**Background**

A national federation of model-flying clubs is starting a one-design class for young drone racers. It will buy 300 craft a year by tender and issue them to its clubs. The product is a 3-inch racing quadcopter, flown by the live picture from its own camera. Pilots already own batteries and digital video goggles. Crashes happen at every meeting, and volunteers do the repairs.

**Goals**

- Each 3-inch propeller gives 4 N of thrust at 37,000 rpm from a 14.8 V supply.
- A heat lasts two minutes, with full-throttle bursts of up to 5 s.
- The pilot sets the camera by hand to any angle from level to 60 degrees up, and it stays there in flight.
- The craft weighs no more than 190 g without battery and propellers.
- Every structural part can be replaced on its own with hand tools.
- A full set of structural spares costs a club no more than 30 euros.

**Constraints**

- Battery: 4 cells, 850 mAh, up to 110 g, with an XT60 connector, held by a 15 mm strap.
- Propellers: 76.2 mm across, 5 mm hub bore.
- Camera: 20 mm wide, with M2 threads in its sides.
- Video unit: 29 x 30 x 13 mm, 5 W, 5.8 GHz, with four M2 holes on a 20 mm square. It needs moving air.
- The clubs' transport cases have compartments of 200 x 200 x 70 mm. The craft must fit with propellers on and battery off.
- Flying is outdoors, over grass, on dry days.

The designer's answer:

**What the craft has to stand**

At the mass limit, craft and battery weigh 300 g. Four propellers at 4 N lift 16 N, or 5.4 times that weight. Thrust is the steady load, but crashes will break things. For these I assume 35 g of deceleration: 0.3 × 9.81 × 35 is about 100 N, on the nose or on the roof. That is my own figure and needs testing.

**Fitting four propellers round a camera**

A 20 mm camera between two upright plates, each 1.5 mm thick, makes a nose 23 mm wide. A square layout with a 131 mm diagonal puts the motors 46.3 mm from the centreline. The blades would then reach in to 8.2 mm and strike the nose plates at 11.5 mm. A square of 104 mm clears them but needs arms 73.5 mm long.

I choose a rectangle, 104 mm across and 80 mm along. Its arms are 65.6 mm long, the blades pass the plates by 2.4 mm, and front and rear propellers pass each other by 3.8 mm.

The battery goes underneath. On top, it would cover the video unit and its air.

**One flat plate with four arms**

Bolted-on arms are easier to replace, but they add joints and screws. One plate, 3 mm thick, carries everything.

Carbon laminate is the usual choice. It is several times stiffer, but the sheet costs far more, it conducts beside open solder pads, and it shadows aerials. Aluminium weighs about twice as much as phenolic laminate and stays bent. The spares price and the mass limit decide for phenolic laminate.

An arm is 7.4 x 3 mm. Full thrust acts 34 mm from where the arm begins to widen, so the stress is 4 × 34 / 11.1 = 12 MPa, against roughly 100 MPa of strength.

Stiffness is the price. With E near 8 GPa and 42 mm of free length, the arm gives 5.4 N/mm. Under about 20 g of motor and propeller it rings near 80 Hz. The rotors pass that on spin-up, so the flight controller needs a notch filter there, still to be set and trimmed in flight.

A 2.5 mm brace under the nose ties the two front motor pads together and shares their screws.

**A cage for two widths**

The video unit is 29 mm wide and the camera 20 mm. Fins set wide enough for the unit would need brackets for the camera. So the fins stand 20 mm apart and stop short of the unit, front and rear. A rail on each side bridges the gap, held 4 mm outside the fins by a printed mount. The rails stand 31 mm apart, leaving the unit 1 mm on each side. It hangs from the mounts in open air.

The front fins slide rearward into notches in brace and base plate and hook under both, so a nose strike drives the joints home. The notches' stress under 100 N is still to be worked out. The rear fins stand on two tabs each and are drawn down by a screw and a captive nut. Two aluminium standoffs, 20 mm long, set the width. M3 x 12 screws pass through 7 mm of rail, mount and fin, and enter the standoffs by 5 mm.

Half the 100 N roof blow, at mid-span of one rail, gives 50 × 42 / 4 = 525 N mm. On a section 8.4 x 1.5 mm that is 30 MPa.

**Rotors: speed and torque**

A motor wound for 3,300 rpm/V runs free at 48,800 rpm on 14.8 V, which leaves room for 37,000 under load. At 2,500 rpm/V it would reach 37,000 only with no load at all.

Momentum theory asks 76 W for 4 N from this disc. At half efficiency that is about 150 W, or 0.039 N m. The bought 1606 motor gives 0.055 N m at peak and 0.03 lasting, so full thrust is for bursts. The propeller drives directly, and thrust passes through the shaft's clip to the lower of two ball bearings.

**Camera tilt**

One M2 screw on each side clamps the camera between the fins, through a slot. Its button head is 1.1 mm high. A cap head, at 2 mm, would come within 0.4 mm of the propeller circle. In a 35 g knock, 8 g at about 4 mm from the axis asks 11 N mm. Two screws at 50 N each, with friction of 0.2 at 3 mm radius, hold 60 N mm. The slot also lets the camera slide 8.5 mm.

**Current, boards and wires**

Four motors at 21.5 A would draw 86 A, but the XT60 plug is rated for 60 A. So the speed controller is set to cap each motor at 15 A, or 60 A in all. In 14 AWG wire that is 29 A/mm², which warms copper by about 22 K in 5 s.

The speed controller sits low, clamped between nylon standoffs. The flight controller floats above it on silicone grommets, and an eight-way harness with slack leaves it free to do so. Motor leads run along the arms under tape. The camera's lead has a loop for tilt and slide. Motors, camera, video unit, receiver, antenna, plugs and fasteners are bought.

**Making 300 a year**

Base plate, brace, fins and rails are flat, so they are drilled and routed from sheet without tooling. Each fin and rail outline serves both sides. Square notch corners get drilled reliefs, since a round cutter leaves a radius.

The two video mounts and the antenna mount have pockets and angled sockets. Moulds would not pay at this number, so they are printed in PA12 powder, which melts only near 180 °C. The battery pad is cut from rubber sheet.

**Putting it together, and taking it apart**

Motors go onto the base plate, then brace and front fins as one group. The speed controller follows, and its motor and battery leads are soldered while the pads lie open. Then come the harness, flight controller, camera and tail. The video unit is lowered with its mounts on, and saddles on the mounts line up the holes for rails and screws. Receiver, antenna, battery pad and propeller nuts come last.

**Check against the brief**

- Thrust of 4 N at 37,000 rpm: to be tested. Estimated torque is within the motor's peak.
- Two-minute heat: to be tested. At an estimated mean of 20 A it uses 0.67 of 0.85 Ah.
- Bursts of 5 s: to be tested. The cap holds the total to the plug's 60 A, but there is no fuse. It leaves each motor 15 × 14.8 = 222 W, against about 150 W at the shaft. At 3,300 rpm/V a motor gives 0.0029 N m per ampere, so 0.039 N m takes about 13.4 A and leaves 1.6 A for its own losses. The 4 N has to be tested under this cap.
- Camera from level to 60 degrees: met, with −5 to 70. Above about 40 degrees it must sit forward in its slot to clear the harness. By hand, the 60 N mm takes about 5 N at the lens. Its hold is to be tested.
- Mass of 190 g: met by estimate, at 155 g.
- Case: met, at 180 x 173 x 57 mm with the plug laid straight back.
- Strap, propeller bore, camera and video unit: met, by 16 mm slots, M5 studs, a 20 mm bay and 31 mm between the rails. The buyer must still give the battery's size and the propeller hub's thickness: above about 7 mm, the nut's nylon grips only in part or not at all.
- Moving air for the video unit: not shown. It hangs in the open, but the receiver's tape covers a quarter of its top. Unit and mounts must have their temperatures measured.
- Dry-day use: met. Nothing is sealed.
- Parts replaced singly with hand tools: met, but a new base plate means a full strip-down, and a new motor means lifting off the video unit and the flight controller to solder.
- Spares at 30 euros: not costed; a full set must be priced before release. Phenolic sheet, shared outlines and tool-free processes serve it.

Weak spots:

- A 100 N sideways blow at a rear motor gives 100 × 34 / 27.4 = 124 MPa, enough to break the arm. It must widen to about 10 mm, for 68 MPa.
- The camera screw heads come within 2.4 − 1.1 = 1.3 mm of the propeller circle and overlap the hub's seat plane by 0.8 mm in height, so blade shape matters. A blade that clips one can shatter. The class propeller's loaded blade must be drawn past them before release.
- The antenna stands about 12 mm above the rails, the heads of its cable ties about 3.5 mm, and the receiver and the video screws' tips up to 0.9 mm, so they meet flat ground first. The rails must rise 2 mm, the tie heads turn sideways, and the antenna be crash-tested.
- In most camera positions, part of the lens stands ahead of the fins, whose noses must reach further forward.
- PA12 damps little.

To the buyer: the current cap is a setting, not a part. It must be checked on every craft before its first flight, and again whenever a speed controller is replaced.

design.py (build123d, millimetres) builds the pieces and their assembly, and ends with product, the parts list, where each made piece names the folder of its shop programs. Its other words: bodies: what moves as one, the first standing still; joins: how the copies of a body hold; joints: a tree, each at 0 in the pose drawn; after: joints that move first; holds_by: the pair that keeps a setting, or hand, or load; cables: drawn only; order: each copy with the way it comes from, and how far; show: about six seconds of the product at work; yearly: how many are made in a year; spec: the ratings, loads, sizes and flows of such a product; turn: leaves its place by turning; drives: what moves each axis; tools: tool points with their payload; balances: it walks, flies, swims or balances. Part 1 of 2:

FILE: design.py
"""3-inch HD FPV racing quadcopter. The nose points to -y, and +x is the craft's left."""
from math import atan2, cos, degrees, hypot, radians, sin, tan

from build123d import *


BASE_T, BRACE_T, CAGE_T = 3, 2.5, 1.5
BRACE_Z = 2  # the heads of the brace screws stand on the floor
BASE_Z = BRACE_Z + BRACE_T
DECK_Z = BASE_Z + BASE_T
M2_HOLE, M3_HOLE = 2.2, 3.2
SLOT_W, NOTCH_PLAY = 1.6, 0.05  # close fits, set to the measured sheet by the cutter's offset
RELIEF_D, RELIEF_IN = 1.2, 0.35  # drilled into the square corners of notches
HOOK_RELIEF = (0.25, 0.5)  # these bite into the notch's root, and leave the hook's neck
SUNK_HEAD = {2: 4.5, 3: 6.7}  # ISO 10642 heads, flush with the belly

# Base plate
MOTOR_X, MOTOR_Y = 52, 40
ARM_L, ARM_ANGLE = hypot(MOTOR_X, MOTOR_Y), degrees(atan2(MOTOR_Y, MOTOR_X))
ARM_W = 7.4
PAD_EDGE = [(-12, ARM_W / 2, 8), (-5.8, 9, 3.6), (0, 6.4, 3), (4.8, 7.5, 3), (14.8, 2.7, 1.5)]  # along, across, radius
BUMPER_WINDOW = [(8, -3.4, 1), (12.2, -1.4, 1), (12.2, 1.4, 1), (8, 3.4, 1)]
MOTOR_PCD, SMALL_MOTOR_PCD, CLIP_HOLE = 12, 9, 4.6  # M2 motor faces on a 12 or 9 circle
FOOT_ANGLES = (45, 135, 225, 315)
WAIST_AT, WAIST_R, CROTCH_AT, CROTCH_R = 16.6, 12, 23.2, 5  # places along the arm's edges
FRONT_EAR = [(13.9, -27.8, 1), (7.6, -27.8, 1), (7, -21.5, 3)]
REAR_EAR = [(7, 21, 3), (8, 36.5, 1.2), (12.9, 36.5, 1.2)]
STACK_Y, STACK_PITCH = -2, 20  # 20 x 20 M3 stack face
STRAP_SLOT, STRAP_SLOT_X = (16, 2), 5  # for a 15 wide battery strap

# Front brace
BRACE_EDGE = [(4.5, -53.3, 3), (7.6, -58.6, 0.8), (12.8, -58.6, 1), (44.5, -44.2, 6), (60.9, -42, 2.8), (60.2, -35.9, 2.8), (46, -37.7, 8), (13.5, -49.3, 8)]
BRACE_FEET, BRACE_SCREW_L = (135, 315), 7.5  # the screws end 0.75 short of the windings

# Cage
BAY_W = 20  # takes a 20 wide camera
FIN_X = BAY_W / 2 + CAGE_T / 2
MOUNT_W = 4
RAIL_X = BAY_W / 2 + CAGE_T + MOUNT_W
FRONT_POST_Y, POST_PITCH, POST_Z = -24.7, 42, 38.6
REAR_POST_Y = FRONT_POST_Y + POST_PITCH
POST_D, POST_BORE, POST_TAPPED, POST_EDGE = 5, 2.5, 7.5, 0.3
KNURL_TEETH, KNURL_ROWS, KNURL_DEPTH, KNURL_FROM = 16, 16, 0.2, 0.8
NOSE_LAP_Y, HEEL_LAP_Y = -54.5, -25  # roots of the half-lap joints
KEYHOLE_IN = 0.8
FIN_BACK = [(-21.2, 42.3, 3.3), (-21.2, 35, 3.3), (-31, 33.8, 5), (-33, 28.5, 4), (-28.6, 23, 5), (-27.8, 15, 3), (-22, 11.2, 2)]
HEEL_TIP_Y, HEEL_Z = -21, 2.6  # the hook under the base plate
FIN_ARCH = [(HEEL_TIP_Y, HEEL_Z, 1), (-29, HEEL_Z, 2), (-31.3, 15, 7.5), (-50.8, 15, 6.5), (-50, 6.8, 0.8), (-48.8, 6.3, 0.4)]
FIN_NOSE = [(-51, 0.3, 0.5), (-59.8, 0.3, 2.5), (-60.3, 11, 3), (-55.6, 14.3, 3), (-49.6, 40.6, 32.5)]
CAMERA_SLOT_Y, CAMERA_SLOT_L = -38.5, 10.5
LOCK_NUT = (4, 1.9, 0.9)  # M2, DIN 985 pattern: flats, hexagon and collar, 2.8 high
FOOT_Y, FOOT_NUT_Z, FOOT_SLOT_TOP = 25.8, 10.8, 15.4
FOOT_NUT_ROOM, NUT_RELIEF_D = (4.1, 3.3), 0.8  # the walls keep the nut from turning; the reliefs leave the ledges whole
TAB_YS, TAB_L, TAB_H = (FOOT_Y - 5.2, FOOT_Y + 5.2), 2.6, 2.8
REAR_FIN_EDGE = [(33.6, DECK_Z, 0), (31.2, 15, 12), (31.2, 27, 8), (36, 33.5, 2), (35.6, 39.2, 2), (13.7, 42.6, 3.5), (13.7, 35, 3), (23.6, 32, 6), (23.4, 21, 9), (17.4, 14, 4), (17.6, DECK_Z, 0)]
TAIL_SCREW = (29.5, 35)
RAIL_EDGE = [(-28.4, 35, 3.4), (-19, 35, 10), (-14, 36.4, 10), (8, 36.4, 10), (13, 35.3, 10), (20.9, 35.3, 2), (20.9, 41.8, 1.5), (11.5, 42.4, 3), (7, 44.8, 3), (-14.5, 44.8, 3), (-17.5, 42.6, 3), (-28.4, 42.1, 3.4)]

VIDEO_Y, VIDEO_PITCH, VIDEO_TOP = -4.5, 20, 38.5  # 20 x 20 M2 face of the video unit
MOUNT_TOP, MOUNT_EYE_R, MOUNT_INNER_X, MOUNT_BOSS_D = 41.8, 3.2, 9.3, 7
BOSS_RISE, BOSS_EDGE, VIDEO_NUT_Z, NUT_POCKET = 0.7, 0.6, 41.4, 4.3
SADDLE_Z, SADDLE_REACH, SADDLE_PLAY = 39.6, 1, 0.05  # the mounts sit on the fins' shoulders
STEM_Z, STEM_D, HOLDER_D, HOLDER_YS, HOLDER_SLIT = 41.4, 3, 5, (25.5, 38), 1
SPINE_W, SPINE_END, RING_D, BAR_D, PILOT_D, PILOT_DEPTH = 5, 33, 8.4, 6.6, 1.7, 6
SOCKET_X, SOCKET_SPLAY, SOCKET_DROOP, SOCKET_D, SOCKET_L, SOCKET_DEPTH = 4, 17, 20, 5.4, 12.8, 8
AERIAL_D, AERIAL_BORE, AERIAL_L, PRINT_GRIP = 3, 1.8, 27.5, 0.1
TIE_W, TIE_T, TIE_HEAD = 2.5, 0.9, (4.6, 4.4, 4.2)
TIE_YS, FRONT_TIE_X = (29.5, 35.3), -3

# Battery pad: solid rubber, 40 Shore A
BATTERY_PAD_W, BATTERY_PAD_YS, BATTERY_PAD_T, BATTERY_PAD_R = 24, (-20, 20), 4, 3

# Motor: a catalogue 1606 outrunner, bought complete and balanced. Heights from the arm's top face
FOOT_H, FOOT_W, FOOT_ROOT_R = 2.6, 3.6, 3.5
TUBE_D, TUBE_H, STATOR_SEAT_D, SHOULDER_D = 6.6, 10.2, 7.6, 4.2
BEARING_BORE, BEARING_D, BEARING_W = 2, 5, 2.5  # MR52ZZ
STATOR_D, STATOR_H, STATOR_Z, TEETH = 16, 6, 4, 9
YOKE_D, TOOTH_W, SHOE_T, SLOT_MOUTH, GLUE_GAP = 8.6, 1.6, 0.6, 1.2, 0.02
COIL_FROM, COIL_TURNS, WIRE_W, COIL_BUILD = 4.6, 4, 0.6, 0.75
BELL_D, RING_BORE, RING_Z, SEAM_Z, EDGE = 20.4, 18.5, 3.6, 11.2, 0.2
POLES, AIR_GAP, MAGNET_ARC, MAGNET_H = 12, 0.2, 25, 6.4
SPIGOT_H, SPIGOT_BORE, FINGER_H, POCKET_ARC = 1, 17.1, 2, 25.4  # fingers space the magnets and steady the ring
BELL_UNDER, LOW_RIM_Z, RIM_Z, BELL_TOP, CROWN_D, HUB_D = 11.8, 12.3, 13.4, 14.2, 12, 4.6
SPOKES, SPOKE_W, WINDOW_OUT, WINDOW_TIP_R, WINDOW_CORNER_R = 6, 1.4, 8.5, 1.6, 1.2
STUD_D, STUD_TOP, STUD_THREAD_Z = 5, 27, 17.5  # M5 propeller face
SHIM_D, SHIM_T = 3, 0.3
HUB_Z = TUBE_H + SHIM_T
SHAFT_END, SHAFT_TOP, END_FLOAT = -1.7, 16, 0.1  # the shaft is pressed home in the bell
CLIP_GROOVE_D, CLIP_GROOVE_W, CLIP_T = 1.5, 0.45, 0.4  # DIN 6799 1.5
CLIP_Z = -SHIM_T - END_FLOAT - CLIP_GROOVE_W
PROP_NUT_Z, PROP_NUT_H = 24, 5.3
LEAD_D, LEAD_Z, SLEEVE_FROM, SLEEVE_L, SHRINK_T = 1.4, 0.95, 8.6, 9, 0.25
SLEEVE_ENDS = ((6.8, 3), (5.6, 2))
WRAP_FROM, WRAP_TO, WRAP_FLARE = 27, 47.5, 2.3

# Stack
SPACER_FLATS, SPACER_H, STACK_SCREW_L = 5, 4, 20
ESC_SIZE, ESC_T, ESC_R = (28.5, 37), 2, 2
BATTERY_TAB = (19, 5)  # between the rear fins
SOCKET_TAB = (13, 1)  # under the harness socket
FC_SIZE, FC_T, FC_R, FC_HOLE = (27, 27), 1.2, 3, 4
GROMMET_D, GROMMET_LIP, GROMMET_SQUEEZE = 5.6, 1.2, 0.2  # each lip is squeezed from 1.4
ESC_Z = DECK_Z + SPACER_H
GROMMET_Z = ESC_Z + ESC_T + SPACER_H
FC_Z = GROMMET_Z + GROMMET_LIP
STACK_HOLES = [(i * STACK_PITCH / 2, j * STACK_PITCH / 2) for i in (-1, 1) for j in (-1, 1)]
PHASE_PAD_X, PHASE_PAD_YS = 12.8, (1.3, 3.9, 6.5)  # solder pads, from the stack's middle
BATTERY_PAD_X, BATTERY_PAD_Y, BATTERY_HOLE, BATTERY_LEAD_D = 4.8, 20.6, 3, 3.4  # 14 AWG silicone wire
SH_DEPTH, SH_H, SH_ENTRY, SH_GRIP = 4.25, 2.9, 3.05, 1.2  # JST SH, 1.0 pitch, side entry
HARNESS_WAYS, VIDEO_WAYS, RADIO_WAYS = 8, 5, 4
ESC_SOCKET_Y = -16.85
FC_SOCKET_Y, RADIO_SOCKET_X = 10.8, 3.3  # they open to the tail
VIDEO_PAD_X, VIDEO_PAD_YS = -12.1, (-4.5, -2.25, 0, 2.25, 4.5)

# Camera: the tilt axis is the lower of its two side holes
CAMERA_Y, CAMERA_Z, CAMERA_TILT = -37.3, 20.7, 30
CAMERA_LEAST, CAMERA_MOST = -5, 70  # degrees above level; the steepest are set with the camera forward in its slot
CAMERA_SLIDE = [CAMERA_SLOT_Y - CAMERA_Y + i * (CAMERA_SLOT_L - 2) / 2 for i in (-1, 1)]  # the slot's ends are its stops
CAMERA_H, LENS_RISE, CAMERA_R, CAMERA_TAPPED = 21, 3.2, 2.2, 3.2
CAMERA_BACK, CAMERA_BODY, CAMERA_SEAM, CAMERA_FACE, CAMERA_COLLAR, LENS_FRONT = -9.5, -7, 1.6, 3.8, 7.4, 13.2
CAMERA_W, CAMERA_CHEEK = 19.4, (11, 8.4)  # a raised cheek round the side holes bears on each fin
LENS_D, GLASS_D, PUPIL_D, CAMERA_CORNER = 14, 8, 4.4, (7, 7.5)
CAMERA_BOARD, CAMERA_OUTLET_AT = CAMERA_BODY + 4, (-4.5, 5.5)

# Video unit, receiver, antenna, battery plug
VIDEO_SIZE, VIDEO_H, VIDEO_BELLY = (29, 30), 11, 2
VIDEO_LAYERS = (4, 5, 7, 8)  # tops of the lower cover, lower board, spreader and upper board
VIDEO_Z, VIDEO_SEAT = VIDEO_TOP - VIDEO_H, 0.2
CAMERA_PORT = (2.5, -8.5)  # under the video unit
RADIO_SIZE, RADIO_Y, RADIO_TAPE_T = (12.6, 26, 4.6), -3.5, 2.5
RADIO_DECK, AERIAL_SOCKET_AT = SHRINK_T + 2.4, (-3.8, 10.4)
RADIO_CHIPS = [(2.6, 5.6, 2.6, 2), (-0.8, 6, 2, 1.4), (-3.8, 6.2, 2.4, 1.6), (-3.8, -10.6, 2.6, 2.4)]  # x, y, width, length
STEM_BEND_Y, STEM_BEND_R, ANTENNA_RISE, STEM_TAIL = 44.3, 9, 29, 0.6
CAP_D, CAP_H, COLLAR_D, COLLAR_H = 16.6, 11, 5.4, 4.2
PLUG_AT, PLUG_SIZE, PLUG_PITCH, PLUG_FROM = (2, 70), (15.6, 16, 8), 7.2, 9  # XT60
CAPACITOR_D, CAPACITOR_L, PLUG_SLEEVE_T = 10, 19, 0.4

ON_FLOOR = (Align.CENTER, Align.CENTER, Align.MIN)
UPSIDE_DOWN = Rot(180, 0, 0)


def turned(u, v, angle):
    a = radians(angle)
    return u * cos(a) - v * sin(a), u * sin(a) + v * cos(a)


def rounded(corners):
    """A face from its corners (x, y, radius)."""
    points, ends, edges = [Vector(x, y) for x, y, _ in corners], [], []
    for k, (_, _, radius) in enumerate(corners):
        here = points[k]
        back, on = (points[k - 1] - here).normalized(), (points[(k + 1) % len(points)] - here).normalized()
        half = radians(back.get_angle(on)) / 2
        reach = radius / tan(half)
        ends.append((here + back * reach, here + (back + on).normalized() * (radius / sin(half) - radius), here + on * reach))
    for k, (start, middle, end) in enumerate(ends):
        edges.append(Edge.make_line(ends[k - 1][2], start))
        if corners[k][2]:
            edges.append(Edge.make_three_point_arc(start, middle, end))
    face = Face(Wire(edges))
    return face if face.normal_at().Z > 0 else -face


def both_sides(half):
    return half + [(-x, y, r) for x, y, r in reversed(half)]


def turn_profile(points):
    """Revolves (radius, z) points about z, inside a BuildPart."""
    revolve(Plane.XZ * rounded([(r, z, 0) for r, z in points]), Axis.Z)


def lap_slot(mouth_y, root_y):
    """Corners of a slot for a fin, from its outer lip to its inner one."""
    outer, inner = FIN_X + SLOT_W / 2, FIN_X - SLOT_W / 2
    return [(outer, mouth_y, 0), (outer, root_y - 0.05, 0), (inner, root_y - 0.05, 0), (inner, mouth_y, 0)]


# ---------------------------------------------------------------- carbon plates

ARMS = [(-1, 1), (-1, -1), (1, 1), (1, -1)]  # rear right, front right, rear left, front left
ARM_HEADINGS = [degrees(atan2(j * MOTOR_Y, i * MOTOR_X)) for i, j in ARMS]
MOTOR_SPOTS = [Location((i * MOTOR_X, j * MOTOR_Y, 0), heading) for (i, j), heading in zip(ARMS, ARM_HEADINGS)]
BASE_KEYHOLES = [(i * FIN_X, HEEL_LAP_Y - KEYHOLE_IN) for i in (-1, 1)]
BASE_STACK_HOLES = [(x, STACK_Y + y) for x, y in STACK_HOLES]
FOOT_HOLES = [(i * FIN_X, FOOT_Y) for i in (-1, 1)]
BRACE_KEYHOLES = [(i * FIN_X, NOSE_LAP_Y - KEYHOLE_IN) for i in (-1, 1)]
BRACE_HOLES = [(i * (MOTOR_X + x), -MOTOR_Y + y) for i in (-1, 1) for x, y in (turned(MOTOR_PCD / 2, 0, a - 90 - ARM_ANGLE) for a in BRACE_FEET)]


def base_outline():
    inner = [(WAIST_AT, -ARM_W / 2, WAIST_R)] + [(ARM_L + u, -v, r) for u, v, r in PAD_EDGE]
    outer = [(ARM_L + u, v, r) for u, v, r in reversed(PAD_EDGE)] + [(CROTCH_AT, ARM_W / 2, CROTCH_R)]
    rear_arm = [(*turned(u, v, ARM_ANGLE), r) for u, v, r in inner + outer]
    front_arm = [(x, -y, r) for x, y, r in rear_arm]
    front = [FRONT_EAR[0], *lap_slot(FRONT_EAR[0][1], HEEL_LAP_Y), *FRONT_EAR[1:]]
    return rounded(both_sides(REAR_EAR + rear_arm[::-1] + front_arm + front))


def pad_openings():
    """The bumper window and the four screw slots of one motor pad."""
    with BuildSketch() as sketch:
        add(rounded(BUMPER_WINDOW))
        with PolarLocations((MOTOR_PCD + SMALL_MOTOR_PCD) / 4, len(FOOT_ANGLES), FOOT_ANGLES[0]):
            SlotCenterToCenter((MOTOR_PCD - SMALL_MOTOR_PCD) / 2, M2_HOLE)
        Circle(CLIP_HOLE / 2)
    return sketch.sketch


def body_openings():
    """Slots for the battery strap, and for the tabs of the rear fins."""
    with BuildSketch() as sketch:
        with Locations([(i * STRAP_SLOT_X, STACK_Y) for i in (-1, 1)]):
            SlotOverall(*STRAP_SLOT, rotation=90)
        with Locations([(i * FIN_X, y) for i in (-1, 1) for y in TAB_YS]):
            SlotCenterToCenter(TAB_L, SLOT_W, rotation=90)
    return sketch.sketch


def make_base_plate():
    with BuildPart() as plate:
        with BuildSketch():
            add(base_outline())
            add(body_openings(), mode=Mode.SUBTRACT)
            with Locations(MOTOR_SPOTS):
                add(pad_openings(), mode=Mode.SUBTRACT)
            with Locations(BASE_KEYHOLES):
                Circle(M2_HOLE / 2, mode=Mode.SUBTRACT)
        extrude(amount=BASE_T)
        for holes, hole, head in ((BASE_STACK_HOLES, M3_HOLE, SUNK_HEAD[3]), (FOOT_HOLES, M2_HOLE, SUNK_HEAD[2])):
            with Locations([Pos(at) * UPSIDE_DOWN for at in holes]):
                CounterSinkHole(hole / 2, head / 2, counter_sink_angle=90)
    return plate.part


def brace_outline():
    return rounded(both_sides(BRACE_EDGE[:2] + lap_slot(BRACE_EDGE[1][1], NOSE_LAP_Y)[::-1] + BRACE_EDGE[2:]))


def make_front_brace():
    with BuildPart() as brace:
        with BuildSketch():
            add(brace_outline())
            with Locations(BRACE_HOLES + BRACE_KEYHOLES):
                Circle(M2_HOLE / 2, mode=Mode.SUBTRACT)
        extrude(amount=BRACE_T)
    return brace.part


# The cage plates lie flat: their x is the craft's y, and their y the craft's z.
FRONT_FIN_RELIEFS = [at for y, low, high in ((NOSE_LAP_Y, BRACE_Z, BASE_Z), (HEEL_LAP_Y, BASE_Z, DECK_Z))
                     for at in ((y + HOOK_RELIEF[0], low - NOTCH_PLAY + HOOK_RELIEF[1]), (y + RELIEF_IN, high - RELIEF_IN))]
TAB_RELIEFS = [(y + i * (TAB_L / 2 + RELIEF_IN), DECK_Z - RELIEF_IN) for y in TAB_YS for i in (-1, 1)]
NUT_RELIEFS = [(FOOT_Y + i * (FOOT_NUT_ROOM[0] / 2 - 0.1), FOOT_NUT_Z + NUT_RELIEF_D / 2 - 0.01) for i in (-1, 1)]
POSTS = [(FRONT_POST_Y, POST_Z), (REAR_POST_Y, POST_Z)]


def front_fin_outline():
    heel = [(FIN_BACK[-1][0], DECK_Z, 0), (HEEL_LAP_Y, DECK_Z, 0), (HEEL_LAP_Y, BASE_Z - NOTCH_PLAY, 0), (HEEL_TIP_Y, BASE_Z - NOTCH_PLAY, 0.5)]
    nose = [(FIN_ARCH[-1][0], BASE_Z, 0), (NOSE_LAP_Y, BASE_Z, 0), (NOSE_LAP_Y, BRACE_Z - NOTCH_PLAY, 0), (FIN_NOSE[0][0], BRACE_Z - NOTCH_PLAY, 0.3)]
    return rounded(FIN_BACK + heel + FIN_ARCH + nose + FIN_NOSE)


def camera_slot():
    with BuildSketch() as sketch:
        with Locations((CAMERA_SLOT_Y, CAMERA_Z)):
            SlotOverall(CAMERA_SLOT_L, M2_HOLE)
    return sketch.sketch


def make_front_fin():
    with BuildPart() as fin:
        with BuildSketch():
            add(front_fin_outline())
            add(camera_slot(), mode=Mode.SUBTRACT)
            with Locations(POSTS[0]):
                Circle(M3_HOLE / 2, mode=Mode.SUBTRACT)
            with Locations(FRONT_FIN_RELIEFS):
                Circle(RELIEF_D / 2, mode=Mode.SUBTRACT)
        extrude(amount=CAGE_T)
    return fin.part


def rear_fin_outline():
    """Two tabs, and between them the T-slot for the foot screw and its nut."""
    nut_top, half = FOOT_NUT_Z + FOOT_NUT_ROOM[1], FOOT_NUT_ROOM[0] / 2
    side = [(M2_HOLE / 2, DECK_Z, 0), (M2_HOLE / 2, FOOT_NUT_Z, 0), (half, FOOT_NUT_Z, 0), (half, nut_top, 0.6), (M2_HOLE / 2, nut_top, 0), (M2_HOLE / 2, FOOT_SLOT_TOP, 0.9)]
    t_slot = [(FOOT_Y - u, z, r) for u, z, r in both_sides(side)]
    tabs = [[(y - TAB_L / 2, DECK_Z, 0), (y - TAB_L / 2, DECK_Z - TAB_H, 0.4), (y + TAB_L / 2, DECK_Z - TAB_H, 0.4), (y + TAB_L / 2, DECK_Z, 0)] for y in TAB_YS]
    return rounded(REAR_FIN_EDGE + tabs[0] + t_slot + tabs[1])


def make_rear_fin():
    with BuildPart() as fin:
        with BuildSketch():
            add(rear_fin_outline())
            with Locations(POSTS[1]):
                Circle(M3_HOLE / 2, mode=Mode.SUBTRACT)
            with Locations(TAIL_SCREW):
                Circle(M2_HOLE / 2, mode=Mode.SUBTRACT)
            with Locations(TAB_RELIEFS):
                Circle(RELIEF_D / 2, mode=Mode.SUBTRACT)
            with Locations(NUT_RELIEFS):
                Circle(NUT_RELIEF_D / 2, mode=Mode.SUBTRACT)
        extrude(amount=CAGE_T)
    return fin.part


def make_side_rail():
    with BuildPart() as rail:
        with BuildSketch():
            add(rounded(RAIL_EDGE))
            with Locations(POSTS):
                Circle(M3_HOLE / 2, mode=Mode.SUBTRACT)
        extrude(amount=CAGE_T)
    return rail.part


def make_standoff():
    """Diamond knurled, and tapped M3 at both ends."""
    crest, pitch = POST_D / 2, (BAY_W - 2 * KNURL_FROM) / KNURL_ROWS
    def row(k):
        corners = [(*turned(crest - KNURL_DEPTH * ((n + k) % 2), 0, 180 * n / KNURL_TEETH), KNURL_FROM + k * pitch) for n in range(2 * KNURL_TEETH)]
        return Wire.make_polygon(corners)
    with BuildPart() as standoff:
        add(Solid.make_loft([row(k) for k in range(KNURL_ROWS + 1)], ruled=True))
        for end, way in ((0, 1), (BAY_W, -1)):
            turn_profile([(0, end), (crest - POST_EDGE, end), (crest, end + way * POST_EDGE), (crest, end + way * (KNURL_FROM - 0.1)), (crest - 2 * KNURL_DEPTH, end + way * (KNURL_FROM + 0.1)), (0, end + way * (KNURL_FROM + 0.1))])
        Cylinder(POST_BORE / 2, BAY_W, align=ON_FLOOR, mode=Mode.SUBTRACT)
        with Locations((0, 0, 0), (0, 0, BAY_W - POST_TAPPED)):
            Cylinder(3 / 2, POST_TAPPED, align=ON_FLOOR, mode=Mode.SUBTRACT)
    return standoff.part


# ---------------------------------------------------------------- printed mounts and pad

VIDEO_HOLE_YS = (VIDEO_Y - VIDEO_PITCH / 2, VIDEO_Y + VIDEO_PITCH / 2)


def video_mount(side):
    """A bar with an eye and a saddle at each end, and two bosses with nut pockets, from which the video unit hangs."""
    front, rear, low = FRONT_POST_Y - MOUNT_EYE_R, REAR_POST_Y + MOUNT_EYE_R, POST_Z - MOUNT_EYE_R
    bay = (VIDEO_Y - VIDEO_SIZE[1] / 2 - 0.4, VIDEO_Y + VIDEO_SIZE[1] / 2 + 0.4)
    flank = [(front, low, 3), (bay[0], low, 1), (bay[0], VIDEO_TOP, 0), (bay[1], VIDEO_TOP, 0), (bay[1], low, 1), (rear, low, 1.5), (rear, MOUNT_TOP, 0.8), (front, MOUNT_TOP, 3)]
    inner, bosses = RAIL_X - MOUNT_W, [(VIDEO_PITCH / 2, y) for y in VIDEO_HOLE_YS]
    ends = (FIN_BACK[0][0] - SADDLE_REACH, REAR_FIN_EDGE[5][0] + SADDLE_REACH)
    saddles = [(ends[0], MOUNT_TOP, 0), (ends[0], SADDLE_Z, 0), (bay[0], VIDEO_TOP, 0), (bay[1], VIDEO_TOP, 0), (ends[1], SADDLE_Z, 0), (ends[1], MOUNT_TOP, 0)]
    shelf = [(BAY_W / 2, bay[0], 0), (inner, bay[0], 0), (inner, bay[1], 0), (BAY_W / 2, bay[1], 0), (MOUNT_INNER_X, VIDEO_HOLE_YS[1] + 2, 0), (MOUNT_INNER_X, VIDEO_HOLE_YS[0] - 2, 0)]
    with BuildPart() as mount:
        with BuildSketch(Plane.YZ.offset(inner)):
            add(rounded(flank))
            with Locations(POSTS):
                Circle(M3_HOLE / 2, mode=Mode.SUBTRACT)
        extrude(amount=MOUNT_W)
        with BuildSketch(Plane.YZ.offset(BAY_W / 2)):
            add(rounded(saddles))
            with Locations((SADDLE_PLAY, 0)):
                add(front_fin_outline(), mode=Mode.SUBTRACT)
            with Locations((-SADDLE_PLAY, 0)):
                add(rear_fin_outline(), mode=Mode.SUBTRACT)
        extrude(amount=CAGE_T)
        with BuildSketch(Plane.XY.offset(VIDEO_TOP)) as deck:
            add(rounded(shelf))
            with Locations(bosses):
                Circle(MOUNT_BOSS_D / 2)
            fillet([v for v in deck.vertices() if MOUNT_INNER_X - 0.01 < v.X < BAY_W / 2 - 0.01], 1.5)
        extrude(amount=MOUNT_TOP - VIDEO_TOP)
        with Locations([(x, y, MOUNT_TOP) for x, y in bosses]):
            Cylinder(MOUNT_BOSS_D / 2, BOSS_RISE, align=ON_FLOOR)
        fillet(mount.edges().group_by(Axis.Z)[-1], BOSS_EDGE)
        with BuildSketch(Plane.XY.offset(VIDEO_NUT_Z)), Locations(bosses):
            RegularPolygon(NUT_POCKET / 2, 6, major_radius=False)
        extrude(amount=MOUNT_TOP + BOSS_RISE - VIDEO_NUT_Z, mode=Mode.SUBTRACT)
        with Locations([(x, y, VIDEO_NUT_Z) for x, y in bosses]):
            Hole(M2_HOLE / 2)
        if side < 0:
            mirror(about=Plane.YZ, mode=Mode.REPLACE)
    return mount.part


def make_video_mount_left():
    return video_mount(1)


def make_video_mount_right():
    return video_mount(-1)


def socket_plane(side):
    """At the root of an aerial socket, looking along it."""
    splay, droop = radians(SOCKET_SPLAY), radians(SOCKET_DROOP)
    return Plane((side * SOCKET_X, *TAIL_SCREW), x_dir=(cos(splay), -side * sin(splay), 0), z_dir=(side * sin(splay) * cos(droop), cos(splay) * cos(droop), -sin(droop)))


def along_y(y, z=STEM_Z, x=0):
    return Plane((x, y, z), x_dir=(1, 0, 0), z_dir=(0, 1, 0))


def make_antenna_mount():
    """A cross bar with two aerial sockets, a ring for the rear standoff, and a slit holder for the antenna's stem, which the spine carries on both sides of the first tie."""
    spine = [(REAR_POST_Y, POST_Z + RING_D / 2 - 0.2, 0), (REAR_POST_Y, POST_Z - RING_D / 2 + 0.2, 0), (TAIL_SCREW[0], TAIL_SCREW[1] - 2.5, 0), (SPINE_END, TAIL_SCREW[1], 0), (SPINE_END, STEM_Z - 1, 0),
             (HOLDER_YS[0] - 2, STEM_Z - 1, 0)]
    with BuildPart() as mount:
        with BuildSketch(Plane.YZ), Locations(TAIL_SCREW):
            Circle(BAR_D / 2)
        extrude(amount=BAY_W / 2, both=True)
        with BuildSketch(Plane.YZ):
            add(rounded(spine))
            with Locations(POSTS[1]):
                Circle(RING_D / 2)
                Circle(POST_D / 2 + 0.1, mode=Mode.SUBTRACT)
        extrude(amount=SPINE_W / 2 - 0.1, both=True)
        for side in (-1, 1):
            with Locations(socket_plane(side)):
                Cylinder(SOCKET_D / 2, SOCKET_L, align=ON_FLOOR)
            with Locations(socket_plane(side).offset(SOCKET_L)):
                Hole((AERIAL_D - PRINT_GRIP) / 2, SOCKET_DEPTH)
                Hole(AERIAL_BORE / 2, SOCKET_L + BAR_D / 2 + 1)
            with Locations(socket_plane(side).offset(SOCKET_L)), Locations((0, SOCKET_D / 2, 0)):
                Box(HOLDER_SLIT, SOCKET_D, 2 * SOCKET_DEPTH, mode=Mode.SUBTRACT)
            with Locations(Plane((side * BAY_W / 2, *TAIL_SCREW), z_dir=(side, 0, 0))):
                Hole(PILOT_D / 2, PILOT_DEPTH)
        with Locations(along_y(TIE_YS[0])):  # the first tie's tunnel
            Cylinder(HOLDER_D / 2 + TIE_T + 0.3, TIE_W + 0.5, mode=Mode.SUBTRACT)
        with BuildSketch(along_y(HOLDER_YS[0])):
            Circle(HOLDER_D / 2)
        extrude(amount=HOLDER_YS[1] - HOLDER_YS[0])
        with BuildSketch(along_y(HOLDER_YS[0] - 4)):
            Circle((STEM_D - PRINT_GRIP) / 2)
            Rectangle(HOLDER_SLIT, HOLDER_D, align=(Align.CENTER, Align.MAX))
        extrude(amount=HOLDER_YS[1] - HOLDER_YS[0] + 4, mode=Mode.SUBTRACT)
    return mount.part


def battery_pad_outline():
    """Notched on each side for the strap."""
    x, floor, half = BATTERY_PAD_W / 2, STRAP_SLOT_X - STRAP_SLOT[1] / 2 - 0.5, STRAP_SLOT[0] / 2 + 0.5
    notch = [(x, STACK_Y - half, 1), (floor, STACK_Y - half, 1), (floor, STACK_Y + half, 1), (x, STACK_Y + half, 1)]
    return rounded(both_sides([(x, BATTERY_PAD_YS[0], BATTERY_PAD_R), *notch, (x, BATTERY_PAD_YS[1], BATTERY_PAD_R)]))


def make_battery_pad():
    with BuildPart() as pad:
        extrude(battery_pad_outline(), BATTERY_PAD_T)
    return pad.part


# ---------------------------------------------------------------- motor

def motor_feet():
    reach, half = (MOTOR_PCD + FOOT_W) / 2, FOOT_W / 2
    foot = [(reach, -half, half - 0.1), (reach, half, half - 0.1), (half, half, FOOT_ROOT_R)]
    return rounded([(*turned(u, v, a), r) for a in FOOT_ANGLES for u, v, r in foot])


def make_motor_base():
    tube, bore, shoulder, seat = TUBE_D / 2, BEARING_D / 2, SHOULDER_D / 2, STATOR_SEAT_D / 2
    with BuildPart() as base:
        extrude(motor_feet(), FOOT_H)
        turn_profile([(0, FOOT_H), (seat, FOOT_H), (seat, STATOR_Z), (tube, STATOR_Z), (tube, TUBE_H - EDGE), (tube - EDGE, TUBE_H), (0, TUBE_H)])
        seats = [(0, 0), (bore + EDGE, 0), (bore, EDGE), (bore, BEARING_W), (shoulder, BEARING_W), (shoulder, TUBE_H - BEARING_W), (bore, TUBE_H - BEARING_W), (bore, TUBE_H - EDGE), (bore + EDGE, TUBE_H), (0, TUBE_H)]
        revolve(Plane.XZ * rounded([(r, z, 0) for r, z in seats]), Axis.Z, mode=Mode.SUBTRACT)
        with PolarLocations(MOTOR_PCD / 2, len(FOOT_ANGLES), FOOT_ANGLES[0]):
            Hole(2 / 2)  # tapped M2
    return base.part


def bell_sector(reach):
    """The room between two spokes, about +x."""
    half = 180 / SPOKES
    return rounded([(SPOKE_W / 2 / sin(radians(half)), 0, WINDOW_TIP_R), (*turned(reach, SPOKE_W / 2, -half), 0), (*turned(reach, -SPOKE_W / 2, half), 0)])


def bell_window():
    with BuildSketch() as sketch:
        add(bell_sector(BELL_D))
        Circle(WINDOW_OUT, mode=Mode.INTERSECT)
        fillet([v for v in sketch.vertices() if hypot(v.X, v.Y) > WINDOW_OUT - 0.01 and abs(v.Y) > 1], WINDOW_CORNER_R)
    return sketch.sketch


def make_bell():
    rim, spigot, stud, low = BELL_D / 2, RING_BORE / 2 - GLUE_GAP, STUD_D / 2, SEAM_Z - SPIGOT_H
    hole = BEARING_BORE / 2
    with BuildPart() as bell:
        turn_profile([(0, STUD_TOP), (stud - 0.5, STUD_TOP), (stud, STUD_TOP - 0.5), (stud, BELL_TOP), (CROWN_D / 2, BELL_TOP), (rim, RIM_Z), (rim, SEAM_Z),
                      (spigot, SEAM_Z), (spigot, low - FINGER_H), (SPIGOT_BORE / 2, low - FINGER_H), (SPIGOT_BORE / 2, BELL_UNDER),
                      (HUB_D / 2, BELL_UNDER), (HUB_D / 2, HUB_Z), (hole + EDGE, HUB_Z), (hole, HUB_Z + EDGE), (hole, SHAFT_TOP), (0, SHAFT_TOP)])
        with BuildSketch(Plane.XY.offset(low)), PolarLocations(0, POLES, MAGNET_ARC / 2):  # a pocket for each magnet
            add(rounded([(*turned(reach, 0, i * POCKET_ARC / 2), 0) for reach, i in ((STATOR_D / 2, -1), (BELL_D, -1), (BELL_D, 1), (STATOR_D / 2, 1))]))
        extrude(amount=-FINGER_H, mode=Mode.SUBTRACT)
        with BuildSketch(Plane.XY.offset(BELL_UNDER)), PolarLocations(0, SPOKES):
            add(bell_window())
        extrude(amount=BELL_TOP - BELL_UNDER, mode=Mode.SUBTRACT)
        with BuildSketch(Plane.XY.offset(LOW_RIM_Z)), PolarLocations(0, SPOKES // 2):  # every second window has a lowered rim
            add(bell_sector(BELL_D))
        extrude(amount=BELL_TOP - LOW_RIM_Z, mode=Mode.SUBTRACT)
    return bell.part


def make_flux_ring():
    with BuildPart() as ring:
        with BuildSketch(Plane.XY.offset(RING_Z)):
            Circle(BELL_D / 2)
            Circle(RING_BORE / 2, mode=Mode.SUBTRACT)
        extrude(amount=SEAM_Z - RING_Z)
        circles = ring.edges().filter_by(GeomType.CIRCLE)
        chamfer(circles.group_by(Axis.Z)[-1] + [circles.group_by(Axis.Z)[0].sort_by(SortBy.RADIUS)[-1]], EDGE)
    return ring.part


def make_motor_shaft():
    journal, groove = BEARING_BORE / 2, CLIP_GROOVE_D / 2
    with BuildPart() as shaft:
        turn_profile([(0, SHAFT_END), (journal - EDGE, SHAFT_END), (journal, SHAFT_END + EDGE), (journal, CLIP_Z), (groove, CLIP_Z),
                      (groove, CLIP_Z + CLIP_GROOVE_W), (journal, CLIP_Z + CLIP_GROOVE_W), (journal, SHAFT_TOP - EDGE), (journal - EDGE, SHAFT_TOP), (0, SHAFT_TOP)])
    return shaft.part


def make_stator_core():
    with BuildPart() as core:
        with BuildSketch(Plane.XY.offset(STATOR_Z)):
            Circle(STATOR_D / 2)
            Circle(STATOR_D / 2 - SHOE_T, mode=Mode.SUBTRACT)
            with PolarLocations(STATOR_D / 2, TEETH, 180 / TEETH):
                Rectangle(3 * SHOE_T, SLOT_MOUTH, mode=Mode.SUBTRACT)
            with PolarLocations(0, TEETH):
                Rectangle((STATOR_D - SHOE_T) / 2, TOOTH_W, align=(Align.MIN, Align.CENTER))
            Circle(YOKE_D / 2)
            Circle(TUBE_D / 2 + GLUE_GAP, mode=Mode.SUBTRACT)
        extrude(amount=STATOR_H)
        chamfer(core.edges().filter_by(GeomType.CIRCLE).sort_by(SortBy.RADIUS)[:2], EDGE)
    return core.part


def make_stator_winding():
    """Nine coils that thicken outward, and the ring of cross-overs under them."""
    def section(step):
        build = COIL_BUILD + 0.1 * step - 0.25 * (step % 2 == 0)
        plane = Plane.YZ.offset(COIL_FROM + step * WIRE_W / 2) * Pos(0, STATOR_Z + STATOR_H / 2)
        return plane * RectangleRounded(TOOTH_W + 2 * build, STATOR_H + 2 * min(build, 1.25 - 0.25 * (step % 2 == 0)), build + 0.2)
    sections = [section(step) for step in range(2 * COIL_TURNS + 1)]
    with BuildPart() as coil:
        loft(sections, ruled=True)
        with Locations((STATOR_D / 4, 0, STATOR_Z + STATOR_H / 2)):
            Box(STATOR_D, TOOTH_W, STATOR_H, mode=Mode.SUBTRACT)
    with BuildPart() as winding:
        with PolarLocations(0, TEETH):
            add(coil.part)
        with BuildSketch(Plane.XY.offset(STATOR_Z - 1.3)):
            Circle(COIL_FROM + 0.8)
            Circle(COIL_FROM + 0.4, mode=Mode.SUBTRACT)
        extrude(amount=1.1)
    return winding.part


def make_magnet():
    inner, outer, top = STATOR_D / 2 + AIR_GAP, RING_BORE / 2 - GLUE_GAP, SEAM_Z - SPIGOT_H
    with BuildPart() as magnet:
        revolve(Plane.XZ * rounded([(inner, top - MAGNET_H, 0), (outer, top - MAGNET_H, 0), (outer, top, 0), (inner, top, 0)]), Axis.Z, MAGNET_ARC)
    return magnet.part


def tube(outside, bore, length):
    with BuildPart() as part:
        with BuildSketch():
            Circle(outside / 2)
            Circle(bore / 2, mode=Mode.SUBTRACT)
        extrude(amount=length)
    return part.part


def make_bearing_inner_ring():
    bore, land, ball, middle = BEARING_BORE / 2, 1.4, 2.1, BEARING_W / 2
    with BuildPart() as ring:
        turn_profile([(bore, 0), (land, 0), (land, middle - 0.4), (ball, middle - 0.4), (ball, middle + 0.4), (land, middle + 0.4), (land, BEARING_W), (bore, BEARING_W)])
    return ring.part


def make_bearing_outer_ring():
    """With its two shields."""
    rim, land, lip, race, middle = BEARING_D / 2, SHOULDER_D / 2, 1.55, 2.14, BEARING_W / 2
    with BuildPart() as ring:
        turn_profile([(land, 0), (rim - 0.12, 0), (rim, 0.12), (rim, BEARING_W - 0.12), (rim - 0.12, BEARING_W), (land, BEARING_W), (land, BEARING_W - 0.15), (lip, BEARING_W - 0.15),
                      (lip, middle + 0.44), (race, middle + 0.44), (race, middle - 0.44), (lip, middle - 0.44), (lip, 0.15), (land, 0.15)])
    return ring.part


def make_e_clip():
    with BuildPart() as clip:
        with BuildSketch():
            Circle(2)
            Circle(CLIP_GROOVE_D / 2, mode=Mode.SUBTRACT)
            Rectangle(2, 1.28, align=(Align.MIN, Align.CENTER), mode=Mode.SUBTRACT)
        extrude(amount=CLIP_T)
    return clip.part


def make_propeller_nut():
    """M5 flange nut, 8 across flats."""
    with BuildPart() as nut:
        with BuildSketch():
            RegularPolygon(4, 6, major_radius=False)
        extrude(amount=3.7)
        revolve(Plane.XZ * rounded([(0, 0, 0), (4.7, 0, 0), (4.7, 3.2, 0), (3.9, 3.7, 0), (0, 3.7, 0)]), Axis.Z, mode=Mode.INTERSECT)
        revolve(Plane.XZ * rounded([(0, 0, 0), (5.4, 0, 0), (5.4, 0.5, 0), (3.85, 1.2, 0), (3.85, PROP_NUT_H, 0.6), (0, PROP_NUT_H, 0)]), Axis.Z)
        with Locations((0, 0, PROP_NUT_H)):
            CounterBoreHole(STUD_D / 2, 3, 1.5)
        with Locations((0, 0, PROP_NUT_H - 1.5)):  # the insert's room under the rolled lip
            Cylinder(3.3, 1.2, align=ON_FLOOR, mode=Mode.SUBTRACT)
    return nut.part


def make_lead_sleeve():
    with BuildPart() as sleeve:
        for wall, mode in ((0, Mode.ADD), (SHRINK_T, Mode.SUBTRACT)):
            for at, (wide, high) in zip((SLEEVE_FROM, SLEEVE_FROM + SLEEVE_L), SLEEVE_ENDS):
                with BuildSketch(Plane.YZ.offset(-at)), Locations((0, high / 2)):
                    RectangleRounded(wide - 2 * wall, high - 2 * wall, 0.9 - wall)
            loft(mode=mode)
    return sleeve.part


def arm_wrap(hand):
    """Tape round an arm and its three leads; it flares where the arm runs into the body."""
    def section(at, flare, grow):
        near, far, top = -ARM_W / 2 - grow, ARM_W / 2 + flare + grow, DECK_Z + LEAD_Z + LEAD_D / 2 + 0.3 + grow
        corners = [(near, BASE_Z - grow), (far, BASE_Z - grow), (far, DECK_Z + grow / 2), (2.5 + grow / 2, top), (-2.5 - grow / 2, top), (near, DECK_Z + grow / 2)]
        return Plane.YZ.offset(at) * rounded([(hand * v, z, 1.5 * grow) for v, z in corners])
    stations = ((WRAP_FROM, WRAP_FLARE), (WRAP_FROM + 4.5, 0), (WRAP_TO, 0))
    with BuildPart() as wrap:
        loft([section(at, flare, SHRINK_T) for at, flare in stations], ruled=True)
        loft([section(at, flare, 0) for at, flare in stations], ruled=True, mode=Mode.SUBTRACT)
    return wrap.part


# ---------------------------------------------------------------- stack

def board(half_outline, hole, thickness, lead_holes=()):
    with BuildPart() as part:
        with BuildSketch():
            add(rounded(both_sides(half_outline)))
            with Locations(STACK_HOLES):
                Circle(hole / 2, mode=Mode.SUBTRACT)
            if lead_holes:
                with Locations(lead_holes):
                    Circle(BATTERY_HOLE / 2, mode=Mode.SUBTRACT)
        extrude(amount=thickness)
    return part.part


def make_speed_controller():
    x, y, tab = ESC_SIZE[0] / 2, ESC_SIZE[1] / 2, BATTERY_TAB[0] / 2
    half_outline = [(SOCKET_TAB[0] / 2, -y - SOCKET_TAB[1], 1), (SOCKET_TAB[0] / 2 + SOCKET_TAB[1], -y, 1), (x, -y, ESC_R), (x, y, ESC_R), (tab, y, 1), (tab, y + BATTERY_TAB[1], ESC_R)]
    return board(half_outline, M3_HOLE, ESC_T, [(i * BATTERY_PAD_X, BATTERY_PAD_Y) for i in (-1, 1)])


def make_flight_controller():
    return board([(FC_SIZE[0] / 2, j * FC_SIZE[1] / 2, FC_R) for j in (-1, 1)], FC_HOLE, FC_T)


def make_stack_spacer():
    """Tapped M3: the lower one locks its screw to the base plate, and the upper one clamps the speed controller."""
    with BuildPart() as spacer:
        with BuildSketch():
            RegularPolygon(SPACER_FLATS / 2, 6, major_radius=False)
            Circle(3 / 2, mode=Mode.SUBTRACT)
        extrude(amount=SPACER_H)
    return spacer.part


def make_grommet():
    """At its free height, which reaches into the spacer and the nut that squeeze it."""
    lip, neck, low, top = GROMMET_D / 2, FC_HOLE / 2, -GROMMET_SQUEEZE, 2 * GROMMET_LIP + FC_T + GROMMET_SQUEEZE
    corners = [(1.5, low, 0), (lip, low, 0.4), (lip, GROMMET_LIP, 0), (neck, GROMMET_LIP, 0), (neck, GROMMET_LIP + FC_T, 0), (lip, GROMMET_LIP + FC_T, 0), (lip, top, 0.4), (1.5, top, 0)]
    with BuildPart() as grommet:
        revolve(Plane.XZ * rounded(corners), Axis.Z)
    return grommet.part


def sh_tongue(ways, grip=0):
    """The section that a JST SH plug and its socket share; two cut corners key it."""
    half, top, low = (ways + 1 + grip) / 2, -0.5, 0.5 - SH_H
    return Plane.XZ.offset(SH_DEPTH / 2) * rounded(both_sides([(half - 0.5, low, 0), (half, low + 0.5, 0), (half, top, 0)]))


def sh_socket(ways):
    """JST SH, side entry; it hangs under z = 0, its mouth to -y."""
    with BuildPart() as socket:
        with Locations((0, 0, -SH_H / 2)):
            Box(ways + 2, SH_DEPTH, SH_H)
        extrude(sh_tongue(ways), SH_ENTRY, dir=(0, 1, 0), mode=Mode.SUBTRACT)
    return socket.part


def sh_plug(ways):
    with BuildPart() as plug:
        extrude(sh_tongue(ways, 0.04), SH_ENTRY, dir=(0, 1, 0))
        with Locations((0, -(SH_DEPTH + SH_GRIP) / 2, -SH_H / 2)):
            Box(ways + 2, SH_GRIP, SH_H - 0.1)
    return plug.part


# ---------------------------------------------------------------- camera

def camera_plane(ahead):
    """Square to the lens axis, so far ahead of the tilt axis."""
    return Plane((0, -ahead, LENS_RISE), x_dir=(1, 0, 0), z_dir=(0, -1, 0))


CAMERA_CORNERS = [(i * CAMERA_CORNER[0], CAMERA_CORNER[1]) for i in (-1, 1)]
CAMERA_HOLES = [(i, z) for i in (-1, 1) for z in (0, 2 * LENS_RISE)]


def make_camera_housing():
    with BuildPart() as housing:
        with BuildSketch(camera_plane(CAMERA_BODY)):
            RectangleRounded(CAMERA_W, CAMERA_H, CAMERA_R)
        extrude(amount=CAMERA_SEAM - CAMERA_BODY)
        low, high, nose = LENS_RISE - CAMERA_CHEEK[0] / 2, LENS_RISE + CAMERA_CHEEK[0] / 2, -CAMERA_BODY - CAMERA_CHEEK[1]
        extrude(Plane.YZ * rounded([(nose, low, 1.5), (-CAMERA_BODY, low, 0), (-CAMERA_BODY, high, 0), (nose, high, 1.5)]), BAY_W / 2, both=True)
        with BuildSketch(camera_plane(CAMERA_BODY)):  # rooms for the board and the lens holder
            RectangleRounded(17, 17, 1)
        extrude(amount=5, mode=Mode.SUBTRACT)
        with BuildSketch(camera_plane(CAMERA_BODY)):
            Circle(6.2)
        extrude(amount=CAMERA_SEAM - CAMERA_BODY, mode=Mode.SUBTRACT)
        with BuildSketch(camera_plane(CAMERA_BODY)), Locations((0, CAMERA_H / 2)), GridLocations(2.4, 1, 6, 1):  # cooling ribs
            Rectangle(1.3, 1)
        extrude(amount=6.5, mode=Mode.SUBTRACT)
        for side, z in CAMERA_HOLES:
            with Locations(Plane((side * BAY_W / 2, 0, z), z_dir=(side, 0, 0))):
                Hole(2 / 2, CAMERA_TAPPED)
    return housing.part


def make_camera_front():
    with BuildPart() as front:
        with BuildSketch(camera_plane(CAMERA_SEAM)):
            RectangleRounded(CAMERA_W, CAMERA_H, CAMERA_R)
        extrude(amount=CAMERA_FACE - CAMERA_SEAM)
        chamfer(front.edges().filter_by(Plane.XZ), 0.3)
        with BuildSketch(camera_plane(CAMERA_FACE)):
            Circle(LENS_D / 2)
        extrude(amount=CAMERA_COLLAR - CAMERA_FACE)
        root, lip = front.edges().filter_by(GeomType.CIRCLE).filter_by(lambda e: e.radius > LENS_D / 2 - 0.1).sort_by(Axis.Y, reverse=True)
        fillet([root, lip], 0.5)
        with Locations(camera_plane(CAMERA_COLLAR)):
            Hole(12 / 2)  # M12 lens seat
        with Locations(camera_plane(CAMERA_FACE)), Locations(CAMERA_CORNERS):
            Hole(3.2 / 2, 1.3)
    return front.part


def make_camera_case_screw():
    with BuildPart() as head:
        Cylinder(1.3, 0.9, align=ON_FLOOR)
        with BuildSketch(Plane.XY.offset(0.9)):
            RegularPolygon(0.7, 6)
        extrude(amount=-0.6, mode=Mode.SUBTRACT)
    return head.part


def make_camera_back():
    with BuildPart() as back:
        with BuildSketch(camera_plane(CAMERA_BACK)):
            RectangleRounded(CAMERA_W - 0.4, CAMERA_H - 0.4, CAMERA_R)
        extrude(amount=CAMERA_BODY - CAMERA_BACK)
        fillet(back.edges().group_by(Axis.Y)[-1], 1.2)
        with BuildSketch(camera_plane(CAMERA_BODY)):
            RectangleRounded(16, 16, 1)
        extrude(amount=-1.5, mode=Mode.SUBTRACT)
        with Locations(camera_plane(CAMERA_BACK)), Locations(CAMERA_OUTLET_AT):
            Hole(2 / 2)  # the cable's way out
    return back.part


def make_camera_board():
    """Image sensor in front, cable socket behind."""
    with BuildPart() as part:
        with BuildSketch(camera_plane(CAMERA_BOARD)):
            RectangleRounded(16.4, 16.4, 1)
        extrude(amount=1)
        with Locations(camera_plane(CAMERA_BOARD + 1)):
            Box(8, 7, 1, align=ON_FLOOR)
        with Locations(camera_plane(CAMERA_BOARD - 1.2)), Locations((0, CAMERA_OUTLET_AT[1])):
            Box(13, 3, 1.2, align=ON_FLOOR)
    return part.part


def make_camera_lens():
    """Along z, from the tilt axis."""
    rim, glass = LENS_D / 2, GLASS_D / 2
    corners = [(3, 0, 0), (6, 0, 0), (6, CAMERA_COLLAR + 0.3, 0), (rim, CAMERA_COLLAR + 0.3, 0.3), (rim, LENS_FRONT, 0.6), (glass + 0.3, LENS_FRONT, 0), (glass, LENS_FRONT - 0.5, 0), (glass, LENS_FRONT - 2, 0), (3, LENS_FRONT - 2, 0)]
    with BuildPart() as lens:
        revolve(Plane.XZ * rounded(corners), Axis.Z)
    return lens.part

def make_camera_glass():
    with BuildPart() as glass:
        with BuildSketch(Plane.XZ):
            with BuildLine():
                Polyline((0, LENS_FRONT - 0.1), (0, LENS_FRONT - 2), (GLASS_D / 2, LENS_FRONT - 2), (GLASS_D / 2, LENS_FRONT - 1.4))
                TangentArc((0, LENS_FRONT - 0.1), (GLASS_D / 2, LENS_FRONT - 1.4), tangent=(1, 0))
            make_face()
        revolve(axis=Axis.Z)
        with BuildSketch(Plane.XY.offset(LENS_FRONT)):  # the ring round the pupil
            Circle(PUPIL_D / 2 + 0.2)
            Circle(PUPIL_D / 2, mode=Mode.SUBTRACT)
        extrude(amount=-0.7, mode=Mode.SUBTRACT)
    return glass.part


# ---------------------------------------------------------------- video unit, receiver, antenna, plug

def video_layer(low, high, inset=0):
    """A slab of the video unit with its four screw holes, inside a BuildPart."""
    with BuildSketch(mode=Mode.PRIVATE) as slab:
        RectangleRounded(VIDEO_SIZE[0] - 2 * inset, VIDEO_SIZE[1] - 2 * inset, 2)
        with GridLocations(VIDEO_PITCH, VIDEO_PITCH, 2, 2):
            Circle(M2_HOLE / 2, mode=Mode.SUBTRACT)
    extrude(Plane.XY.offset(low) * slab.sketch, high - low)


def video_room(low, high):
    """The room for a board's chips, inside a BuildPart."""
    with BuildSketch(mode=Mode.PRIVATE) as room:
        Rectangle(VIDEO_SIZE[0] - 2, VIDEO_PITCH - 5)
        Rectangle(VIDEO_PITCH - 5, VIDEO_SIZE[1] - 2)
    extrude(Plane.XY.offset(low) * room.sketch, high - low, mode=Mode.SUBTRACT)


def make_video_lower_cover():
    with BuildPart() as cover:
        video_layer(0, VIDEO_LAYERS[0])
        with BuildSketch():
            RectangleRounded(VIDEO_PITCH - 5, VIDEO_SIZE[1] - 4, 1.5)
        extrude(amount=-VIDEO_BELLY)
        video_room(1, VIDEO_LAYERS[0])
        with BuildSketch():  # the corners are cut back to a boss for each screw
            with GridLocations(*VIDEO_SIZE, 2, 2):
                Rectangle(VIDEO_SIZE[0] - VIDEO_PITCH + 5, VIDEO_SIZE[1] - VIDEO_PITCH + 5)
        extrude(amount=VIDEO_LAYERS[0] - 1, mode=Mode.SUBTRACT)
        with BuildSketch(Plane.XY.offset(VIDEO_SEAT)), GridLocations(VIDEO_PITCH, VIDEO_PITCH, 2, 2):
            Circle(2.1)
            Circle(M2_HOLE / 2, mode=Mode.SUBTRACT)
        extrude(amount=VIDEO_LAYERS[0] - 1 - VIDEO_SEAT)
        with BuildSketch(Plane.XY.offset(-VIDEO_BELLY)), Locations(CAMERA_PORT):  # the way to the camera's socket
            Rectangle(8, 3.5)
        extrude(amount=VIDEO_BELLY + 1, mode=Mode.SUBTRACT)
        with Locations((0, VIDEO_SIZE[1] / 2, 1)):  # the window of the supply socket
            Box(VIDEO_WAYS + 2.4, SH_DEPTH, VIDEO_LAYERS[0], align=ON_FLOOR, mode=Mode.SUBTRACT)
    return cover.part


def make_video_board():
    """A board with its chips underneath."""
    with BuildPart() as part:
        video_layer(0, 1, 0.2)
        with BuildSketch():
            Rectangle(12, 12)
            with GridLocations(20, 1, 2, 1):
                Rectangle(5, 9)
        extrude(amount=-1.2)
    return part.part


def make_video_spreader():
    with BuildPart() as spreader:
        video_layer(VIDEO_LAYERS[1], VIDEO_LAYERS[2])
        video_room(VIDEO_LAYERS[2] - 1.2, VIDEO_LAYERS[2])
    return spreader.part


def make_video_top_cover():
    with BuildPart() as cover:
        video_layer(VIDEO_LAYERS[3], VIDEO_H)
        video_room(VIDEO_LAYERS[3], VIDEO_H - 1.2)
        with BuildSketch(Plane.XY.offset(VIDEO_H)), GridLocations(1, 7, 1, 3):
            RectangleRounded(16.5, 5, 1)
        extrude(amount=-0.3, mode=Mode.SUBTRACT)
    return cover.part


def make_receiver_tape():
    with BuildPart() as tape:
        Box(RADIO_SIZE[0] - 2, RADIO_SIZE[1] - 4, RADIO_TAPE_T, align=ON_FLOOR)
    return tape.part


def make_receiver_sleeve():
    wide, long, high = RADIO_SIZE
    def section(y, w, h, wall):
        return along_y(y, high / 2) * RectangleRounded(w - 2 * wall, h - 2 * wall, 1.2 - wall, mode=Mode.PRIVATE)
    stations = ((-long / 2 - 2, wide - 3, high - 1.8), (-long / 2 + 0.5, wide, high), (long / 2 - 0.5, wide, high), (long / 2 + 2, wide - 3, high - 1.8))
    outer, inner = ([section(*s, wall) for s in stations] for wall in (0, SHRINK_T))
    with BuildPart() as sleeve:
        loft(outer, ruled=True)
        loft(inner, ruled=True, mode=Mode.SUBTRACT)
    return sleeve.part


def make_receiver_board():
    with BuildPart() as part:
        with Locations((0, 0, SHRINK_T)):
            Box(8, 16, 1.4, align=ON_FLOOR)
        with Locations((0, 0, SHRINK_T + 1.4)):
            Box(RADIO_SIZE[0] - 2 * SHRINK_T, RADIO_SIZE[1] - 1, 1, align=ON_FLOOR)
        for x, y, wide, long in RADIO_CHIPS:
            with Locations((x, y, RADIO_DECK)):
                Box(wide, long, 0.8, align=ON_FLOOR)
    return part.part


def make_receiver_shield():
    with BuildPart() as shield:
        Box(10, 12, RADIO_SIZE[2] - SHRINK_T - RADIO_DECK, align=ON_FLOOR)
    return shield.part


def make_receiver_capacitor():
    with BuildPart() as capacitor:
        Box(5.5, 4, 1.6, align=ON_FLOOR)
    return capacitor.part


def make_receiver_aerial_socket():
    """U.FL, with the aerial's plug on it."""
    with BuildPart() as socket:
        Box(2.6, 2.6, 0.4, align=ON_FLOOR)
        Cylinder(1, 1.4, align=ON_FLOOR)
    return socket.part


STEM_END = (0, STEM_BEND_Y + STEM_BEND_R * sin(radians(ANTENNA_RISE)), STEM_Z + STEM_BEND_R * (1 - cos(radians(ANTENNA_RISE))))
CAP_PLANE = Plane(STEM_END, x_dir=(1, 0, 0), z_dir=(0, cos(radians(ANTENNA_RISE)), sin(radians(ANTENNA_RISE)))).offset(STEM_TAIL)


def make_antenna_stem():
    with BuildPart() as stem:
        with BuildLine(Plane.YZ):
            straight = Line((HOLDER_YS[0], STEM_Z), (STEM_BEND_Y, STEM_Z))
            bend = JernArc(straight @ 1, (1, 0), STEM_BEND_R, ANTENNA_RISE)
            PolarLine(bend @ 1, STEM_TAIL + COLLAR_H + 2, ANTENNA_RISE)
        with BuildSketch(along_y(HOLDER_YS[0])):
            Circle(STEM_D / 2)
        sweep()
    return stem.part


def make_antenna_cap():
    rim, collar, top, seam, wall = CAP_D / 2, COLLAR_D / 2, COLLAR_H + CAP_H, COLLAR_H + 3, 0.8
    corners = [(STEM_D / 2, 0, 0), (collar + 0.3, 0, 0), (collar + 0.3, 0.8, 0), (collar, 0.8, 0), (collar, COLLAR_H, 0.8), (rim, COLLAR_H, 1.5),
               (rim, seam - 0.2, 0), (rim - 0.2, seam, 0), (rim, seam + 0.2, 0), (rim - 0.3, top, 1.5), (0, top, 0), (0, top - wall, 0),
               (rim - 0.3 - wall, top - wall, 0.7), (rim - wall, COLLAR_H + wall, 0.7), (STEM_D / 2, COLLAR_H + wall, 0)]
    with BuildPart() as cap:
        revolve(Plane.XZ * rounded(corners), Axis.Z)
    return cap.part


def make_antenna_element():
    """A feed disc that carries a rolled flexible circuit."""
    low = COLLAR_H + 2
    with BuildPart() as element:
        turn_profile([(0, low), (7, low), (7, low + 7.5), (6.6, low + 7.5), (6.6, low + 0.8), (0, low + 0.8)])
    return element.part


def make_cable_tie():
    """Drawn tight round 5 mm; the head stands on +y."""
    inner = POST_D / 2
    with BuildPart() as tie:
        Cylinder(inner + TIE_T, TIE_W)
        with Locations((0, inner + TIE_HEAD[2] / 2, 0)):
            Box(TIE_HEAD[0], TIE_HEAD[2], TIE_HEAD[1])
        fillet(tie.edges().group_by(Axis.Y)[-1] + [e for e in tie.edges().filter_by(Axis.Y) if abs(e.center().Z) > TIE_W / 2 + 0.1], 0.5)
        with Locations((0, inner + TIE_HEAD[2], 0)):
            Box(1.8, 3, TIE_W, mode=Mode.SUBTRACT)
        Cylinder(inner, TIE_W, mode=Mode.SUBTRACT)
    return tie.part


PLUG_Z = PLUG_SLEEVE_T + PLUG_SIZE[2] / 2
CAPACITOR_Z = PLUG_SLEEVE_T + PLUG_SIZE[2] + CAPACITOR_D / 2


def make_battery_plug():
    """XT60 male housing, its mouth to +y. Plus is the square side (+x), and minus the chamfered one."""
    wide, long, high = PLUG_SIZE
    def section(wall):
        x, z = wide / 2 - wall, high / 2 - wall
        return rounded([(x, -z, 1.2), (x, z, 1.2), (2 - x, z, 0), (-x, z - 2, 0), (-x, 2 - z, 0), (2 - x, -z, 0)])
    with BuildPart() as plug:
        extrude(along_y(PLUG_FROM, PLUG_Z) * section(0), long)
        extrude(along_y(PLUG_FROM + long, PLUG_Z) * section(0.8), -long / 2, mode=Mode.SUBTRACT)
        with Locations(along_y(PLUG_FROM, PLUG_Z)), GridLocations(PLUG_PITCH, 1, 2, 1):
            Hole(3.5 / 2)
    return plug.part


def make_plug_contact():
    with BuildPart() as contact:
        turn_profile([(0, 0), (2.1, 0), (2.1, -4), (1.5, -4), (1.5, -0.5), (0, -0.5)])
        Cylinder(3.5 / 2, PLUG_SIZE[1] - 1, align=ON_FLOOR)
    return contact.part


def make_capacitor():
    r = CAPACITOR_D / 2
    corners = [(0, 0, 0), (r, 0, 0.5), (r, 1.5, 0), (r - 0.4, 2, 0), (r, 2.5, 0), (r, CAPACITOR_L, 0.6), (0, CAPACITOR_L, 0)]
    with BuildPart() as capacitor:
        revolve(Plane.XZ * rounded(corners), Axis.Z)
    return capacitor.part
